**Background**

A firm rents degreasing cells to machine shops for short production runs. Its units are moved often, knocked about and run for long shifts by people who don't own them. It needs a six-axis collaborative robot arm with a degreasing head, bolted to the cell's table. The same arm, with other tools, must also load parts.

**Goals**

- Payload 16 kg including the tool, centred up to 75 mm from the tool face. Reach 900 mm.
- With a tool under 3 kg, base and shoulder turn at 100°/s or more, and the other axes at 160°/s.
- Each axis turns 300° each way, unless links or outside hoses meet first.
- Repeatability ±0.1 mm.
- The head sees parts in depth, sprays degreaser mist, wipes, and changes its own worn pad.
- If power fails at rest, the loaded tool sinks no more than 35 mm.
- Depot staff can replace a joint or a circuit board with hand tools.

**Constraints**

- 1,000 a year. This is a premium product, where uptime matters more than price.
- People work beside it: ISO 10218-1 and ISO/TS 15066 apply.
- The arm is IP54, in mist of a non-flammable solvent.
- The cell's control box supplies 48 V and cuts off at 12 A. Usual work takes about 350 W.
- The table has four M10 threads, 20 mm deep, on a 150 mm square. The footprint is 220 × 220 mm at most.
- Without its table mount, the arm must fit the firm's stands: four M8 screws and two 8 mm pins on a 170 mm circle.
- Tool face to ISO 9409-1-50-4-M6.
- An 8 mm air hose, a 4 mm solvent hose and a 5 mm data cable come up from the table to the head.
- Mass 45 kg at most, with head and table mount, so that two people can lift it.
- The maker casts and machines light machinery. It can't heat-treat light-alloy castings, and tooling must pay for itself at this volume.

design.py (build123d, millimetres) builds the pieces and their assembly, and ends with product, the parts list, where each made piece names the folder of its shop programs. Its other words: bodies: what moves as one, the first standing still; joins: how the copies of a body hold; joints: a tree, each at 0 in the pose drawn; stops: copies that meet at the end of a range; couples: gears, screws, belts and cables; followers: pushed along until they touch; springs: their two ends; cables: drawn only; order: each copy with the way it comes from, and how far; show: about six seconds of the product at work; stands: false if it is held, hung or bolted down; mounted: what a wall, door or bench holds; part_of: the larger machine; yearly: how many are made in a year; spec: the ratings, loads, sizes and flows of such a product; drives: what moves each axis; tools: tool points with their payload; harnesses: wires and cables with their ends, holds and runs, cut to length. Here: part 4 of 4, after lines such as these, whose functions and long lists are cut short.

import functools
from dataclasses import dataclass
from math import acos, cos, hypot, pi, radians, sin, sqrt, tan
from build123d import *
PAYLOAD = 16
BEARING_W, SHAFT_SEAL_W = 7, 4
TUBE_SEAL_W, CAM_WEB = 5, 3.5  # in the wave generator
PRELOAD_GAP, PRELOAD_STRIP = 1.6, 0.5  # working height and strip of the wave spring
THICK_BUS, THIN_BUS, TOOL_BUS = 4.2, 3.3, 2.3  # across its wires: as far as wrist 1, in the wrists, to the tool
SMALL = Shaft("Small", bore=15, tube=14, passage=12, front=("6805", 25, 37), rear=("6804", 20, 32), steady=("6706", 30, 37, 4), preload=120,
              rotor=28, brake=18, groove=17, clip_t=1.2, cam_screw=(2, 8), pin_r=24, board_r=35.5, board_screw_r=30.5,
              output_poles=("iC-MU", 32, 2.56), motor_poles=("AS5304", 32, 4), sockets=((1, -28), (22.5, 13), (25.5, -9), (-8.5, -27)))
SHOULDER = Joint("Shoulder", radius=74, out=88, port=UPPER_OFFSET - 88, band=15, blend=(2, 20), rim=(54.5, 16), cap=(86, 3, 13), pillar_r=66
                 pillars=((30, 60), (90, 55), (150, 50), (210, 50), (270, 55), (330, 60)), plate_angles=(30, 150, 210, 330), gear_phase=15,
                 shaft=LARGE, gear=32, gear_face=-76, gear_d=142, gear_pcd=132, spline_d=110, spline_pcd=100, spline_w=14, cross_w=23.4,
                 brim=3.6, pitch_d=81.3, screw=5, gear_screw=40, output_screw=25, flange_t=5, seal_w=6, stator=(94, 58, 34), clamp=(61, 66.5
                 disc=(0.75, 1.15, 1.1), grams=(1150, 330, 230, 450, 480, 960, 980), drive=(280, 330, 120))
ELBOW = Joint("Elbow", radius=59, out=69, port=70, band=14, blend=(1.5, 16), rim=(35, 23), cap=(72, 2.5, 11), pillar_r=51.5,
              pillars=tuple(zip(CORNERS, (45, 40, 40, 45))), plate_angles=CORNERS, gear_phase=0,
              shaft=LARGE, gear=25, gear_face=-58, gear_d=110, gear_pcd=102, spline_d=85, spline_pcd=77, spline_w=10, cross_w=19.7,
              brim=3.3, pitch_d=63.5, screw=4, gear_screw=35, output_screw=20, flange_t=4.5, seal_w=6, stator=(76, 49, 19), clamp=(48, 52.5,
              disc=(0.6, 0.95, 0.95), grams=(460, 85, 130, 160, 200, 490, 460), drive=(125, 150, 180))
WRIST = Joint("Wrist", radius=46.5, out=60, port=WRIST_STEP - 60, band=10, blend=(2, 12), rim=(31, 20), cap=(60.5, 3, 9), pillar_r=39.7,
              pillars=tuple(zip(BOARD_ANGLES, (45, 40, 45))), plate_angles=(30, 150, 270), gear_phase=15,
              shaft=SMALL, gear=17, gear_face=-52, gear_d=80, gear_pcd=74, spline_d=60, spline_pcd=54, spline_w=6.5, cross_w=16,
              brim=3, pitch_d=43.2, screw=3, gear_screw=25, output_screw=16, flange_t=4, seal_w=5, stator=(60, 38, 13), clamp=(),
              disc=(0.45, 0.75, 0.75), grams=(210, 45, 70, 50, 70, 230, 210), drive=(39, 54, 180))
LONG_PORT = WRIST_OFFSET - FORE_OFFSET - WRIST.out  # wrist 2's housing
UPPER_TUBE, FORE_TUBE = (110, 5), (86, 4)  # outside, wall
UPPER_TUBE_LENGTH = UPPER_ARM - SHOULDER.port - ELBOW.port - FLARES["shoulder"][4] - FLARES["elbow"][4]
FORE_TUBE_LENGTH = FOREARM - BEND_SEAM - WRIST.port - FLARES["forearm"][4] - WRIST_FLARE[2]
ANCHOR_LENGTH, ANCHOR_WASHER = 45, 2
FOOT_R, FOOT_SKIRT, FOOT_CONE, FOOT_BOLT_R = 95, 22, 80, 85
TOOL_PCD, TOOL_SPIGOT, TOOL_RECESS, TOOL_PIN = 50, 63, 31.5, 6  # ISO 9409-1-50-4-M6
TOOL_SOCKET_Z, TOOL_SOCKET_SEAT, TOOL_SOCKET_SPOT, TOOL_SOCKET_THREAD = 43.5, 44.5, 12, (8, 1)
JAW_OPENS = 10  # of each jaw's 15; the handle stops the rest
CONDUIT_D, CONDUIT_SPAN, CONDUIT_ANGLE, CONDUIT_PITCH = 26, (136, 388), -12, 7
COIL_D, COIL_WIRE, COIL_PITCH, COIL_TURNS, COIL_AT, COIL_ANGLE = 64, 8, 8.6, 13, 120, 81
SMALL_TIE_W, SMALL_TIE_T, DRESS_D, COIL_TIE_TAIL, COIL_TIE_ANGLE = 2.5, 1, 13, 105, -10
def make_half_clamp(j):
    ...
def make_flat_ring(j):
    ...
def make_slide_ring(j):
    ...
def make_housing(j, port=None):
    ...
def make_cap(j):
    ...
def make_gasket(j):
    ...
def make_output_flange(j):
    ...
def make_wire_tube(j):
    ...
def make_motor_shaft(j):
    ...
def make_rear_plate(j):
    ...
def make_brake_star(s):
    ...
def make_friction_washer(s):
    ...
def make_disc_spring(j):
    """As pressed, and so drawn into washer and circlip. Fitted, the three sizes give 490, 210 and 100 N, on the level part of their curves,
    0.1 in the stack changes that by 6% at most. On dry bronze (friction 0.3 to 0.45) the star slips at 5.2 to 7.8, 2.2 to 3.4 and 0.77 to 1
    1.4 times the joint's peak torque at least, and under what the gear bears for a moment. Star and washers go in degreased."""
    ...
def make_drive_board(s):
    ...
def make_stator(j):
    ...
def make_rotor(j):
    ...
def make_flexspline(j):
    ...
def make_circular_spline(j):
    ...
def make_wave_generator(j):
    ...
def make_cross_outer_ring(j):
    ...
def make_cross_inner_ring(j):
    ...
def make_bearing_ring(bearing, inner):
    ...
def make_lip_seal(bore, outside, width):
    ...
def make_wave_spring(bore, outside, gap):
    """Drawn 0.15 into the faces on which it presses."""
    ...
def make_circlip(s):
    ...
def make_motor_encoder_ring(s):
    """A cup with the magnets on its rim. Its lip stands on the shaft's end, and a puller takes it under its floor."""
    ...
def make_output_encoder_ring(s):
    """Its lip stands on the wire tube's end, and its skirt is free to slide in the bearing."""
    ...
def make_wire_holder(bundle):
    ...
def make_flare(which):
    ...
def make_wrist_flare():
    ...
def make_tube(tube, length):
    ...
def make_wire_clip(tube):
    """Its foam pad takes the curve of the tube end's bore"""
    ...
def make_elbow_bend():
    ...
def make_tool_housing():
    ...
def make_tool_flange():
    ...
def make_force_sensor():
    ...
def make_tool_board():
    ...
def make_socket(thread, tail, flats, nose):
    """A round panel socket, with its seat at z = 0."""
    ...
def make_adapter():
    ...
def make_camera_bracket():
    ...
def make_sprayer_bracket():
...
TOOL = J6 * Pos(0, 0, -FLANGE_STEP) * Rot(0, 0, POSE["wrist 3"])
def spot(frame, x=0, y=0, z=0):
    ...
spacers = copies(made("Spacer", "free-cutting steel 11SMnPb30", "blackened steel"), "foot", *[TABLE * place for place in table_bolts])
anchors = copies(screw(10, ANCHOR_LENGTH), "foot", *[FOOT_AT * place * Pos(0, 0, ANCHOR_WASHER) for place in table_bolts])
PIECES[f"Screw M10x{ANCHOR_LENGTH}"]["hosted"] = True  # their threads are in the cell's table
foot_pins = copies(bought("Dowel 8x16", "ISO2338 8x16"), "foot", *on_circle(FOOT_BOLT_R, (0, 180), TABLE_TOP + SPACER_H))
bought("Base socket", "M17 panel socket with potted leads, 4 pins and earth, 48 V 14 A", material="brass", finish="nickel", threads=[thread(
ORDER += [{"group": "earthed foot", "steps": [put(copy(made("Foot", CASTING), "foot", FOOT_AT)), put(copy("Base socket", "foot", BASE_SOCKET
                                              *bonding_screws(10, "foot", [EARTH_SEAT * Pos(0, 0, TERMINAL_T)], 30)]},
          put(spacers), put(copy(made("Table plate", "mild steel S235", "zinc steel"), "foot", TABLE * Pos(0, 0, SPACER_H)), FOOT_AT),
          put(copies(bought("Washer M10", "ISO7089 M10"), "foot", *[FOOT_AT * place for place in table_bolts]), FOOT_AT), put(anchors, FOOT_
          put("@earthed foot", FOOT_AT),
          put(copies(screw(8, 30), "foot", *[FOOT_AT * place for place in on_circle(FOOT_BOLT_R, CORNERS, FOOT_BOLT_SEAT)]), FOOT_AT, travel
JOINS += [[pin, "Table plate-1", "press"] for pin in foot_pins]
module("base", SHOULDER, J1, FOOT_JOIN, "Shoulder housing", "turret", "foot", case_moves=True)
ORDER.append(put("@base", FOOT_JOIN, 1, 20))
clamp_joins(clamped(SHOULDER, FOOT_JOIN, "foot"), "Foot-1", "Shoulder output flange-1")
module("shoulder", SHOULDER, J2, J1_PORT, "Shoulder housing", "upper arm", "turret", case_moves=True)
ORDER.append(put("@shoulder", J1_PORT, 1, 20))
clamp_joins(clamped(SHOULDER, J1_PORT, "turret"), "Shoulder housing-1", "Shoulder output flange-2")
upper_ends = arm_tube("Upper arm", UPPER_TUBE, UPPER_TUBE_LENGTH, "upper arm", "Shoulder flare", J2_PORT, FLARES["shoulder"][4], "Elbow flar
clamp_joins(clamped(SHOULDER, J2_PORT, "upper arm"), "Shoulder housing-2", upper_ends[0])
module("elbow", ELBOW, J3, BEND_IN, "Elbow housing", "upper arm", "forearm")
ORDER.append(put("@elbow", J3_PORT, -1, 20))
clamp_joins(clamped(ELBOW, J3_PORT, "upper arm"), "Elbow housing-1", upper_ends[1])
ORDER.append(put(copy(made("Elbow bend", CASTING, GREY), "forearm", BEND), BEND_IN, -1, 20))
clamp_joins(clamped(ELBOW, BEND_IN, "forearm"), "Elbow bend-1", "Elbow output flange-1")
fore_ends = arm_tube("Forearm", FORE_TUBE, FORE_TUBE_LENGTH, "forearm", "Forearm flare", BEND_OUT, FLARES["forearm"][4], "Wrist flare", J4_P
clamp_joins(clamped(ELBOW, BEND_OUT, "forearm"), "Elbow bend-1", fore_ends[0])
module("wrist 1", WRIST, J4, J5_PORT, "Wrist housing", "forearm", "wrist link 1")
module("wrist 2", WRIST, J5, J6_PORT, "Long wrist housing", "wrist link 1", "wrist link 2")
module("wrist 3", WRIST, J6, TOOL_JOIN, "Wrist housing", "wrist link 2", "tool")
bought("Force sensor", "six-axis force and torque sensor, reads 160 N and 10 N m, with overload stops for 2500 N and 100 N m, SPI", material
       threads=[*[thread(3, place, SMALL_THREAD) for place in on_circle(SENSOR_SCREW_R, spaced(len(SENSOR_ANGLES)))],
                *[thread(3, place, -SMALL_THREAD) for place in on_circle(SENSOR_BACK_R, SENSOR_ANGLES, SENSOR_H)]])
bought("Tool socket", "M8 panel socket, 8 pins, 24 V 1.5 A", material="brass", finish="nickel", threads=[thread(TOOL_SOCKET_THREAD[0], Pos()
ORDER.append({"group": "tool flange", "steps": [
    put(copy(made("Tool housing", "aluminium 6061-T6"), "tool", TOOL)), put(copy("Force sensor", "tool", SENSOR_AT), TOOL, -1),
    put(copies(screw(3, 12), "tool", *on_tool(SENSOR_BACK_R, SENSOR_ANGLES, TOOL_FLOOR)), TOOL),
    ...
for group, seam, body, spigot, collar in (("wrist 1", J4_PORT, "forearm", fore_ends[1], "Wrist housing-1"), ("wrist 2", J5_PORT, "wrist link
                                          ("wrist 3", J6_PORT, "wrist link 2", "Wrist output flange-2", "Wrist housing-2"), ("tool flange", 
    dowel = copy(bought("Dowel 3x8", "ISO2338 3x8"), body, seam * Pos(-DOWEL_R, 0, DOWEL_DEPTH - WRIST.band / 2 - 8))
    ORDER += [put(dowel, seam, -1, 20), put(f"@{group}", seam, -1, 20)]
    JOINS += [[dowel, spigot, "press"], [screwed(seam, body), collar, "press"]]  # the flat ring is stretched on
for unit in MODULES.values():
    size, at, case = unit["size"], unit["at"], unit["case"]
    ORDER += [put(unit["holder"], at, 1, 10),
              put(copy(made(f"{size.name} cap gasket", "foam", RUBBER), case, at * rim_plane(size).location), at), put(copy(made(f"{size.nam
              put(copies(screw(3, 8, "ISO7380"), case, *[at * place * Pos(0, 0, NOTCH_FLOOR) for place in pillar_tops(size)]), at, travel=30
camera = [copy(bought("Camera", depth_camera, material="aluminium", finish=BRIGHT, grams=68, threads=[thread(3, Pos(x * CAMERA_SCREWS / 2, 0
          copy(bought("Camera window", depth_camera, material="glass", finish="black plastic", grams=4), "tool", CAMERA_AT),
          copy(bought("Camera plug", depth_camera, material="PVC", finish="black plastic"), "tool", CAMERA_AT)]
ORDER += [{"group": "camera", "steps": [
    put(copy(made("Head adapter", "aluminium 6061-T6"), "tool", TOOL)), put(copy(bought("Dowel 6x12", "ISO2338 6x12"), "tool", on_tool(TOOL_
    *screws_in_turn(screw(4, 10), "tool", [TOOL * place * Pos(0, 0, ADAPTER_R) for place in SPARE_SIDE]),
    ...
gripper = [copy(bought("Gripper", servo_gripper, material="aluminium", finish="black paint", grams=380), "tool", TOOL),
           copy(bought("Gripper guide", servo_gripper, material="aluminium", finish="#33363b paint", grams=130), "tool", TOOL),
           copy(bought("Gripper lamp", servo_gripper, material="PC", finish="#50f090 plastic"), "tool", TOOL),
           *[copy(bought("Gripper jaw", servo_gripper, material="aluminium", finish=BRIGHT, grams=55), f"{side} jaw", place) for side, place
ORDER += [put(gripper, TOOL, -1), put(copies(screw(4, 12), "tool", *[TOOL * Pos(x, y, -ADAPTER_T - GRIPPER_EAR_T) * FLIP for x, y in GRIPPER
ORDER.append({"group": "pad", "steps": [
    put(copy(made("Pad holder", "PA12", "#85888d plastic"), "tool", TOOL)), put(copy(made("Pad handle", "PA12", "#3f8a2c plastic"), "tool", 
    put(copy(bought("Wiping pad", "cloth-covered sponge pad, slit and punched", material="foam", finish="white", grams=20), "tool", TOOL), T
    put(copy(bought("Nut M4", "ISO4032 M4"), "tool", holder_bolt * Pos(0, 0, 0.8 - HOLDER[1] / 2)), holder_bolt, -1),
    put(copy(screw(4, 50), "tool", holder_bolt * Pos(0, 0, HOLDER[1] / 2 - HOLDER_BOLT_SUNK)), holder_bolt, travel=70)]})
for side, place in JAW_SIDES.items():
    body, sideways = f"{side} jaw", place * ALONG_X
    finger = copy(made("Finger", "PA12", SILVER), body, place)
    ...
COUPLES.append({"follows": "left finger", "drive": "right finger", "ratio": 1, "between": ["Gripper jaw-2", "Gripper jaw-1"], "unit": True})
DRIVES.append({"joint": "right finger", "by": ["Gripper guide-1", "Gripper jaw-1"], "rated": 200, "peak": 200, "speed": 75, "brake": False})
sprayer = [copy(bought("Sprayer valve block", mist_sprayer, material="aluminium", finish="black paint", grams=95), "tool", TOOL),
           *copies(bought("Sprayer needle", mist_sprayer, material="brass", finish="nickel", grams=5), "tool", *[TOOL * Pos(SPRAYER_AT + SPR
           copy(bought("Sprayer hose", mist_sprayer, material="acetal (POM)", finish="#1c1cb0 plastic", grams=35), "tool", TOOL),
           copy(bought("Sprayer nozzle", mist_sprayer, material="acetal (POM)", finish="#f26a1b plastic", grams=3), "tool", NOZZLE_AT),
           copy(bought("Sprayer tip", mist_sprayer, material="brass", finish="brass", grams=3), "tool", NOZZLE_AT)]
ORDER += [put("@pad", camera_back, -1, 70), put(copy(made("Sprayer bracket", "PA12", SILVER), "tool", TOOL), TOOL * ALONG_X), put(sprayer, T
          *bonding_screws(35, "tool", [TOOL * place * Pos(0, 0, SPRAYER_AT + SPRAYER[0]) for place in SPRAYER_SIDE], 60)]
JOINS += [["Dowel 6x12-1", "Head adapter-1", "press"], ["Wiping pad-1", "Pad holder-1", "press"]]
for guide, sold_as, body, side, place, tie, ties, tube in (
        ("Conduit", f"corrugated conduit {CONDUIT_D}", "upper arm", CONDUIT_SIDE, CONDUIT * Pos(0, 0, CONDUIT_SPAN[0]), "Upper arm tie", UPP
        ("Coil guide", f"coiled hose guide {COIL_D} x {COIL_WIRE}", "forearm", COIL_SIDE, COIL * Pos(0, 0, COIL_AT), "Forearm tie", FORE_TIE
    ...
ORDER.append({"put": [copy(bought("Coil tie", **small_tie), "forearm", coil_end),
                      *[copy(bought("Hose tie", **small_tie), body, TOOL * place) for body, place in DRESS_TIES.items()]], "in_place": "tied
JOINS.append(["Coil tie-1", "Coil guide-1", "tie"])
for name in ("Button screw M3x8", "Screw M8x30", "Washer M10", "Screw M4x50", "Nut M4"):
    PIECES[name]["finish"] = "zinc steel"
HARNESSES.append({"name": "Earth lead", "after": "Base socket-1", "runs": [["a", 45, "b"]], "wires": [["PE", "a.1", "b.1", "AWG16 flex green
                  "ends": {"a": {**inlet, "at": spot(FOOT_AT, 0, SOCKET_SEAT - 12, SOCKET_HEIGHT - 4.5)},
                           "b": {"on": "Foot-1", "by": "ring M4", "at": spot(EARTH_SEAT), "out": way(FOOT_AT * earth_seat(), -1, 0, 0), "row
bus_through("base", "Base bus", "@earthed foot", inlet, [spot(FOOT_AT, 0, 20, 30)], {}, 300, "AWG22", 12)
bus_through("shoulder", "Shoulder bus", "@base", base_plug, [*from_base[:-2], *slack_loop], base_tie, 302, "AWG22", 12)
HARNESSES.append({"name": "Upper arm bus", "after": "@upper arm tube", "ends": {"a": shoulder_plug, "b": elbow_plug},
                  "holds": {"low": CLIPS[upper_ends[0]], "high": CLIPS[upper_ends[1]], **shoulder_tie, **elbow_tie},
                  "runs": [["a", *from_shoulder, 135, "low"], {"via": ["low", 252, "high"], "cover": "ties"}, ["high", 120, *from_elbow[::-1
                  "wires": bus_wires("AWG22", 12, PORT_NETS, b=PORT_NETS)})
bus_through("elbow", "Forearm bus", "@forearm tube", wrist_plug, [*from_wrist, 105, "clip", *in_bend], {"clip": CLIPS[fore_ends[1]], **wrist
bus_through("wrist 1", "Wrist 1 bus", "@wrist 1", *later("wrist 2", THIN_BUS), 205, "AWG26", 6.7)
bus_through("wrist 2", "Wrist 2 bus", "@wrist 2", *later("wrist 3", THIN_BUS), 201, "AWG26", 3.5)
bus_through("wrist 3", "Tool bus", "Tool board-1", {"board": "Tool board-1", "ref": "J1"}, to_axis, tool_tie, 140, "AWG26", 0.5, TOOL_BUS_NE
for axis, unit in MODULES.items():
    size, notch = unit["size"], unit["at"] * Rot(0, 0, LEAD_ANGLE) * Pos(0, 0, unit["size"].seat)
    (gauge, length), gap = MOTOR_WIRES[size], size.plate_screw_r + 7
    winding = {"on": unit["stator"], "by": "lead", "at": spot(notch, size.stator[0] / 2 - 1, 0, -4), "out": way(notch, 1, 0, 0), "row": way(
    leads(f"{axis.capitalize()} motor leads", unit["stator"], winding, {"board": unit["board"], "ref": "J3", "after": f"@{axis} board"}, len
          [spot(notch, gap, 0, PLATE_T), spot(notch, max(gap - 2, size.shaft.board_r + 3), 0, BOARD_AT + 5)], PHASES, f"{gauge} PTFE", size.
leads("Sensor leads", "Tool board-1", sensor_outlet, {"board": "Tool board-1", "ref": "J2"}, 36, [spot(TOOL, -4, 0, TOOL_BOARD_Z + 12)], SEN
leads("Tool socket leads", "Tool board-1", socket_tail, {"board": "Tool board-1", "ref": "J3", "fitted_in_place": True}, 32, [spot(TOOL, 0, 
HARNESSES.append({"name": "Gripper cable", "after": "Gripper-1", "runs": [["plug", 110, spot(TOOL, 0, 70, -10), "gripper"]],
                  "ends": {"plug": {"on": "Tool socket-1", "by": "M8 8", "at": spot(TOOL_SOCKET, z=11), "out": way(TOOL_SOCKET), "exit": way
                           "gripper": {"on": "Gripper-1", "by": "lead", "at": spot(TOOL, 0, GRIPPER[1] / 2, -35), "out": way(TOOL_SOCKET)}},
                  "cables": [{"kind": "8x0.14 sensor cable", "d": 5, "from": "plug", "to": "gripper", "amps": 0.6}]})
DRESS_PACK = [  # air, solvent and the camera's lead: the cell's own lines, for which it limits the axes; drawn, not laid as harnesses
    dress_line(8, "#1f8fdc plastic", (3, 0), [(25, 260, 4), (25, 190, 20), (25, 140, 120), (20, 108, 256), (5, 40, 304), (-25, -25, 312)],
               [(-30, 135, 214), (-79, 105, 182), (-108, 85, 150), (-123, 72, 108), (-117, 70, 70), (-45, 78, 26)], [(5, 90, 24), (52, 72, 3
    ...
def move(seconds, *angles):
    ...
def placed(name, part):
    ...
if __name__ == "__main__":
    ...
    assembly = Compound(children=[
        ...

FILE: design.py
        *placed("Shoulder half clamp", make_half_clamp(SHOULDER)),  # Shoulder half clamp
        *placed("Shoulder flat ring", make_flat_ring(SHOULDER)),  # Shoulder flat ring
        *placed("Upper arm tube", make_tube(UPPER_TUBE, UPPER_TUBE_LENGTH)),  # Upper arm tube
        *placed("Shoulder flare", make_flare("shoulder")),  # Shoulder flare
        *placed("Elbow flare", make_flare("elbow")),  # Elbow flare
        *placed("Upper arm wire clip", make_wire_clip(UPPER_TUBE)),  # Upper arm wire clip
        *placed("Elbow housing", make_housing(ELBOW)),  # Elbow housing
        *placed("Elbow stator", make_stator(ELBOW)),  # Elbow stator
        *placed("Elbow motor shaft", make_motor_shaft(ELBOW)),  # Elbow motor shaft
        *placed("Elbow rotor", make_rotor(ELBOW)),  # Elbow rotor
        *placed("Elbow rear plate", make_rear_plate(ELBOW)),  # Elbow rear plate
        *placed("Elbow flexspline", make_flexspline(ELBOW)),  # Elbow flexspline
        *placed("Elbow wave generator", make_wave_generator(ELBOW)),  # Elbow wave generator
        *placed("Elbow circular spline", make_circular_spline(ELBOW)),  # Elbow circular spline
        *placed("Elbow output bearing outer ring", make_cross_outer_ring(ELBOW)),  # Elbow output bearing outer ring
        *placed("Elbow output bearing inner ring", make_cross_inner_ring(ELBOW)),  # Elbow output bearing inner ring
        *placed("Elbow output seal", make_lip_seal(2 * ELBOW.neck_r, ELBOW.gear_d, ELBOW.seal_w)),  # Elbow output seal
        *placed("Elbow output flange", make_output_flange(ELBOW)),  # Elbow output flange
        *placed("Elbow wire tube", make_wire_tube(ELBOW)),  # Elbow wire tube
        *placed("Elbow half clamp", make_half_clamp(ELBOW)),  # Elbow half clamp
        *placed("Elbow flat ring", make_flat_ring(ELBOW)),  # Elbow flat ring
        *placed("Elbow bend", make_elbow_bend()),  # Elbow bend
        *placed("Forearm tube", make_tube(FORE_TUBE, FORE_TUBE_LENGTH)),  # Forearm tube
        *placed("Forearm flare", make_flare("forearm")),  # Forearm flare
        *placed("Wrist flare", make_wrist_flare()),  # Wrist flare
        *placed("Forearm wire clip", make_wire_clip(FORE_TUBE)),  # Forearm wire clip
        *placed("Wrist housing", make_housing(WRIST)),  # Wrist housing
        *placed("Wrist stator", make_stator(WRIST)),  # Wrist stator
        *placed("Small shaft seal", make_lip_seal(SMALL.front[1], SMALL.seal, SHAFT_SEAL_W)),  # Small shaft seal
        *placed("Wrist motor shaft", make_motor_shaft(WRIST)),  # Wrist motor shaft
        *placed("Wrist rotor", make_rotor(WRIST)),  # Wrist rotor
        *placed("Bearing 6805 inner ring", make_bearing_ring(SMALL.front, inner=True)),  # Bearing 6805 inner ring
        *placed("Bearing 6805 outer ring", make_bearing_ring(SMALL.front, inner=False)),  # Bearing 6805 outer ring
        *placed("Bearing 6804 inner ring", make_bearing_ring(SMALL.rear, inner=True)),  # Bearing 6804 inner ring
        *placed("Bearing 6804 outer ring", make_bearing_ring(SMALL.rear, inner=False)),  # Bearing 6804 outer ring
        *placed("Small preload spring", make_wave_spring(SMALL.rear[2] - 6, SMALL.rear[2] - 0.4, PRELOAD_GAP)),  # Small preload spring
        *placed("Wrist rear plate", make_rear_plate(WRIST)),  # Wrist rear plate
        *placed("Wrist flexspline", make_flexspline(WRIST)),  # Wrist flexspline
        *placed("Wrist wave generator", make_wave_generator(WRIST)),  # Wrist wave generator
        *placed("Wrist circular spline", make_circular_spline(WRIST)),  # Wrist circular spline
        *placed("Wrist output bearing outer ring", make_cross_outer_ring(WRIST)),  # Wrist output bearing outer ring
        *placed("Wrist output bearing inner ring", make_cross_inner_ring(WRIST)),  # Wrist output bearing inner ring
        *placed("Wrist output seal", make_lip_seal(2 * WRIST.neck_r, WRIST.gear_d, WRIST.seal_w)),  # Wrist output seal
        *placed("Wrist output flange", make_output_flange(WRIST)),  # Wrist output flange
        *placed("Wrist wire tube", make_wire_tube(WRIST)),  # Wrist wire tube
        *placed("Small friction washer", make_friction_washer(SMALL)),  # Small friction washer
        *placed("Small brake star", make_brake_star(SMALL)),  # Small brake star
        *placed("Wrist brake spring", make_disc_spring(WRIST)),  # Wrist brake spring
        *placed("Small circlip", make_circlip(SMALL)),  # Small circlip
        *placed("Small motor encoder ring", make_motor_encoder_ring(SMALL)),  # Small motor encoder ring
        *placed("Small output encoder ring", make_output_encoder_ring(SMALL)),  # Small output encoder ring
        *placed("Bearing 6706 inner ring", make_bearing_ring(SMALL.steady, inner=True)),  # Bearing 6706 inner ring
        *placed("Bearing 6706 outer ring", make_bearing_ring(SMALL.steady, inner=False)),  # Bearing 6706 outer ring
        *placed("Small tube seal", make_lip_seal(SMALL.tube, SMALL.tube_seal, TUBE_SEAL_W)),  # Small tube seal
        *placed("Small drive board", make_drive_board(SMALL)),  # Small drive board
        *placed("Small wire holder", make_wire_holder(THIN_BUS)),  # Small wire holder
        *placed("Tool wire holder", make_wire_holder(TOOL_BUS)),  # Tool wire holder
        *placed("Long wrist housing", make_housing(WRIST, LONG_PORT)),  # Long wrist housing
        *placed("Tool housing", make_tool_housing()),  # Tool housing
        *placed("Force sensor", make_force_sensor()),  # Force sensor
        *placed("Tool flange", make_tool_flange()),  # Tool flange
        *placed("Tool socket", make_socket(TOOL_SOCKET_THREAD[0], 8, 10, 11)),  # Tool socket
        *placed("Tool board", make_tool_board()),  # Tool board
        *placed("Shoulder slide ring", make_slide_ring(SHOULDER)),  # Shoulder slide ring
        *placed("Elbow slide ring", make_slide_ring(ELBOW)),  # Elbow slide ring
        *placed("Slide ring", make_slide_ring(WRIST)),  # Slide ring
        *placed("Wrist flat ring", make_flat_ring(WRIST)),  # Wrist flat ring
        *placed("Shoulder cap gasket", make_gasket(SHOULDER)),  # Shoulder cap gasket
        *placed("Shoulder cap", make_cap(SHOULDER)),  # Shoulder cap
        *placed("Elbow cap gasket", make_gasket(ELBOW)),  # Elbow cap gasket
        *placed("Elbow cap", make_cap(ELBOW)),  # Elbow cap
        *placed("Wrist cap gasket", make_gasket(WRIST)),  # Wrist cap gasket
        *placed("Wrist cap", make_cap(WRIST)),  # Wrist cap
        *placed("Camera", make_camera()),  # Camera
        *placed("Camera window", make_camera_window()),  # Camera window
        *placed("Camera plug", make_camera_plug()),  # Camera plug
        *placed("Head adapter", make_adapter()),  # Head adapter
        *placed("Camera bracket", make_camera_bracket()),  # Camera bracket
        *placed("Gripper", make_gripper()),  # Gripper
        *placed("Gripper guide", make_gripper_guide()),  # Gripper guide
        *placed("Gripper lamp", make_gripper_lamp()),  # Gripper lamp
        *placed("Gripper jaw", make_jaw()),  # Gripper jaw
        *placed("Pad holder", make_pad_holder()),  # Pad holder
        *placed("Pad handle", make_pad_handle()),  # Pad handle
        *placed("Nut M4", make_nut()),  # Nut M4
        *placed("Wiping pad", make_pad()),  # Wiping pad
        *placed("Finger", make_finger()),  # Finger
        *placed("Insert M4", make_insert()),  # Insert M4
        *placed("Sprayer valve block", make_sprayer()),  # Sprayer valve block
        *placed("Sprayer needle", make_needle()),  # Sprayer needle
        *placed("Sprayer hose", make_spray_hose()),  # Sprayer hose
        *placed("Sprayer nozzle", make_nozzle()),  # Sprayer nozzle
        *placed("Sprayer tip", make_nozzle_tip()),  # Sprayer tip
        *placed("Sprayer bracket", make_sprayer_bracket()),  # Sprayer bracket
        *placed("Conduit", make_conduit()),  # Conduit
        *placed("Upper arm tie", make_tie(UPPER_TUBE[0], CONDUIT_D, 190)),  # Upper arm tie
        *placed("Coil guide", make_coil()),  # Coil guide
        *placed("Forearm tie", make_tie(FORE_TUBE[0], COIL_D, 66)),  # Forearm tie
        *placed("Coil tie", make_small_tie(COIL_WIRE, COIL_TIE_TAIL)),  # Coil tie
        *placed("Hose tie", make_small_tie(DRESS_D, 1)),  # Hose tie
        *placed("Countersunk screw M3x8", make_screw("ISO10642", 3, 8)),  # Countersunk screw M3x8
        *placed("Countersunk screw M3x10", make_screw("ISO10642", 3, 10)),  # Countersunk screw M3x10
        *placed("Screw M2x8", make_screw("ISO4762", 2, 8)),  # Screw M2x8
        *placed("Screw M3x10", make_screw("ISO4762", 3, 10)),  # Screw M3x10
        *placed("Screw M3x12", make_screw("ISO4762", 3, 12)),  # Screw M3x12
        *placed("Screw M3x16", make_screw("ISO4762", 3, 16)),  # Screw M3x16
        *placed("Screw M3x25", make_screw("ISO4762", 3, 25)),  # Screw M3x25
        *placed("Screw M4x10", make_screw("ISO4762", 4, 10)),  # Screw M4x10
        *placed("Screw M4x12", make_screw("ISO4762", 4, 12)),  # Screw M4x12
        *placed("Screw M4x16", make_screw("ISO4762", 4, 16)),  # Screw M4x16
        *placed("Screw M4x20", make_screw("ISO4762", 4, 20)),  # Screw M4x20
        *placed("Screw M4x35", make_screw("ISO4762", 4, 35)),  # Screw M4x35
        *placed("Screw M4x50", make_screw("ISO4762", 4, 50)),  # Screw M4x50
        *placed("Screw M5x20", make_screw("ISO4762", 5, 20)),  # Screw M5x20
        *placed("Screw M5x25", make_screw("ISO4762", 5, 25)),  # Screw M5x25
        *placed("Screw M5x40", make_screw("ISO4762", 5, 40)),  # Screw M5x40
        *placed("Screw M6x14", make_screw("ISO4762", 6, 14)),  # Screw M6x14
        *placed("Screw M8x30", make_screw("ISO4762", 8, 30)),  # Screw M8x30
        *placed("Screw M10x45", make_screw("ISO4762", 10, ANCHOR_LENGTH)),  # Screw M10x45
        *placed("Button screw M3x5", make_screw("ISO7380", 3, 5)),  # Button screw M3x5
        *placed("Button screw M3x6", make_screw("ISO7380", 3, 6)),  # Button screw M3x6
        *placed("Button screw M3x8", make_screw("ISO7380", 3, 8)),  # Button screw M3x8
        *placed("Button screw M4x16", make_screw("ISO7380", 4, 16)),  # Button screw M4x16
        *placed("Pillar M3x5", make_pillar(5)),  # Pillar M3x5
        *placed("Pillar M3x16", make_pillar(16)),  # Pillar M3x16
        *placed("Pillar M3x40", make_pillar(40)),  # Pillar M3x40
        *placed("Pillar M3x45", make_pillar(45)),  # Pillar M3x45
        *placed("Pillar M3x50", make_pillar(50)),  # Pillar M3x50
        *placed("Pillar M3x55", make_pillar(55)),  # Pillar M3x55
        *placed("Pillar M3x60", make_pillar(60)),  # Pillar M3x60
        *placed("Spring pin", make_spring_pin()),  # Spring pin
        *placed("Dowel 3x8", make_dowel(3, 8)),  # Dowel 3x8
        *placed("Dowel 6x12", make_dowel(6, 12)),  # Dowel 6x12
        *placed("Dowel 8x16", make_dowel(8, 16)),  # Dowel 8x16
    ])

product = {
    "name": "Six-axis collaborative robot arm with a degreasing head",
    "yearly": 1000,
    "pieces": PIECES,
    "bodies": BODIES,
    "joins": JOINS,
    "joints": JOINTS,
    "couples": COUPLES,
    "followers": FOLLOWERS,
    "drives": DRIVES,
    "springs": SPRINGS,
    "stops": STOPS,
    "tools": [{"on": "Tool flange-1", "at": spot(TOOL), "payload_kg": PAYLOAD}],
    "harnesses": HARNESSES,
    "cables": DRESS_PACK,
    "order": ORDER,
    "show": [
        move(1.2, 10, 30, 5, 50, -40, 40), move(1.4, -50, 0, -3, -3, 0, 50),
        move(0.6, -28, 11, -23, -12, 0, 28), move(0.6, -5, 11, -23, -12, 0, 5), move(0.6, 14, 0, -3, -3, 0, -14), move(1, 39, 19, -42, -23, 0, -39),
        {"move": {"right finger": JAW_OPENS}, "seconds": 0.4}, {"move": {"right finger": 0}, "seconds": 0.4}, move(1, 0, 0, 0, 0, 0, 0)],
    "stands": False,
    "part_of": "degreasing cell, to whose table it is bolted",
    "mounted": spacers,
    "spec": {"grams": 33200 + 2800 + 1700,  # the arm with its 6 m cable, which is left out; the table plate and the head are estimates
             "volts": 48, "watts": 350, "ip": 54,  # of the arm, without its head
             "loads": [{"on": "Tool flange-1", "newtons": 10 * PAYLOAD, "way": [0, 0, -1], "at": spot(TOOL)}],
             "mates": [["Tool flange-1", f"PCD {TOOL_PCD}"], ["Foot-1", f"PCD {2 * FOOT_BOLT_R}"]]},
}
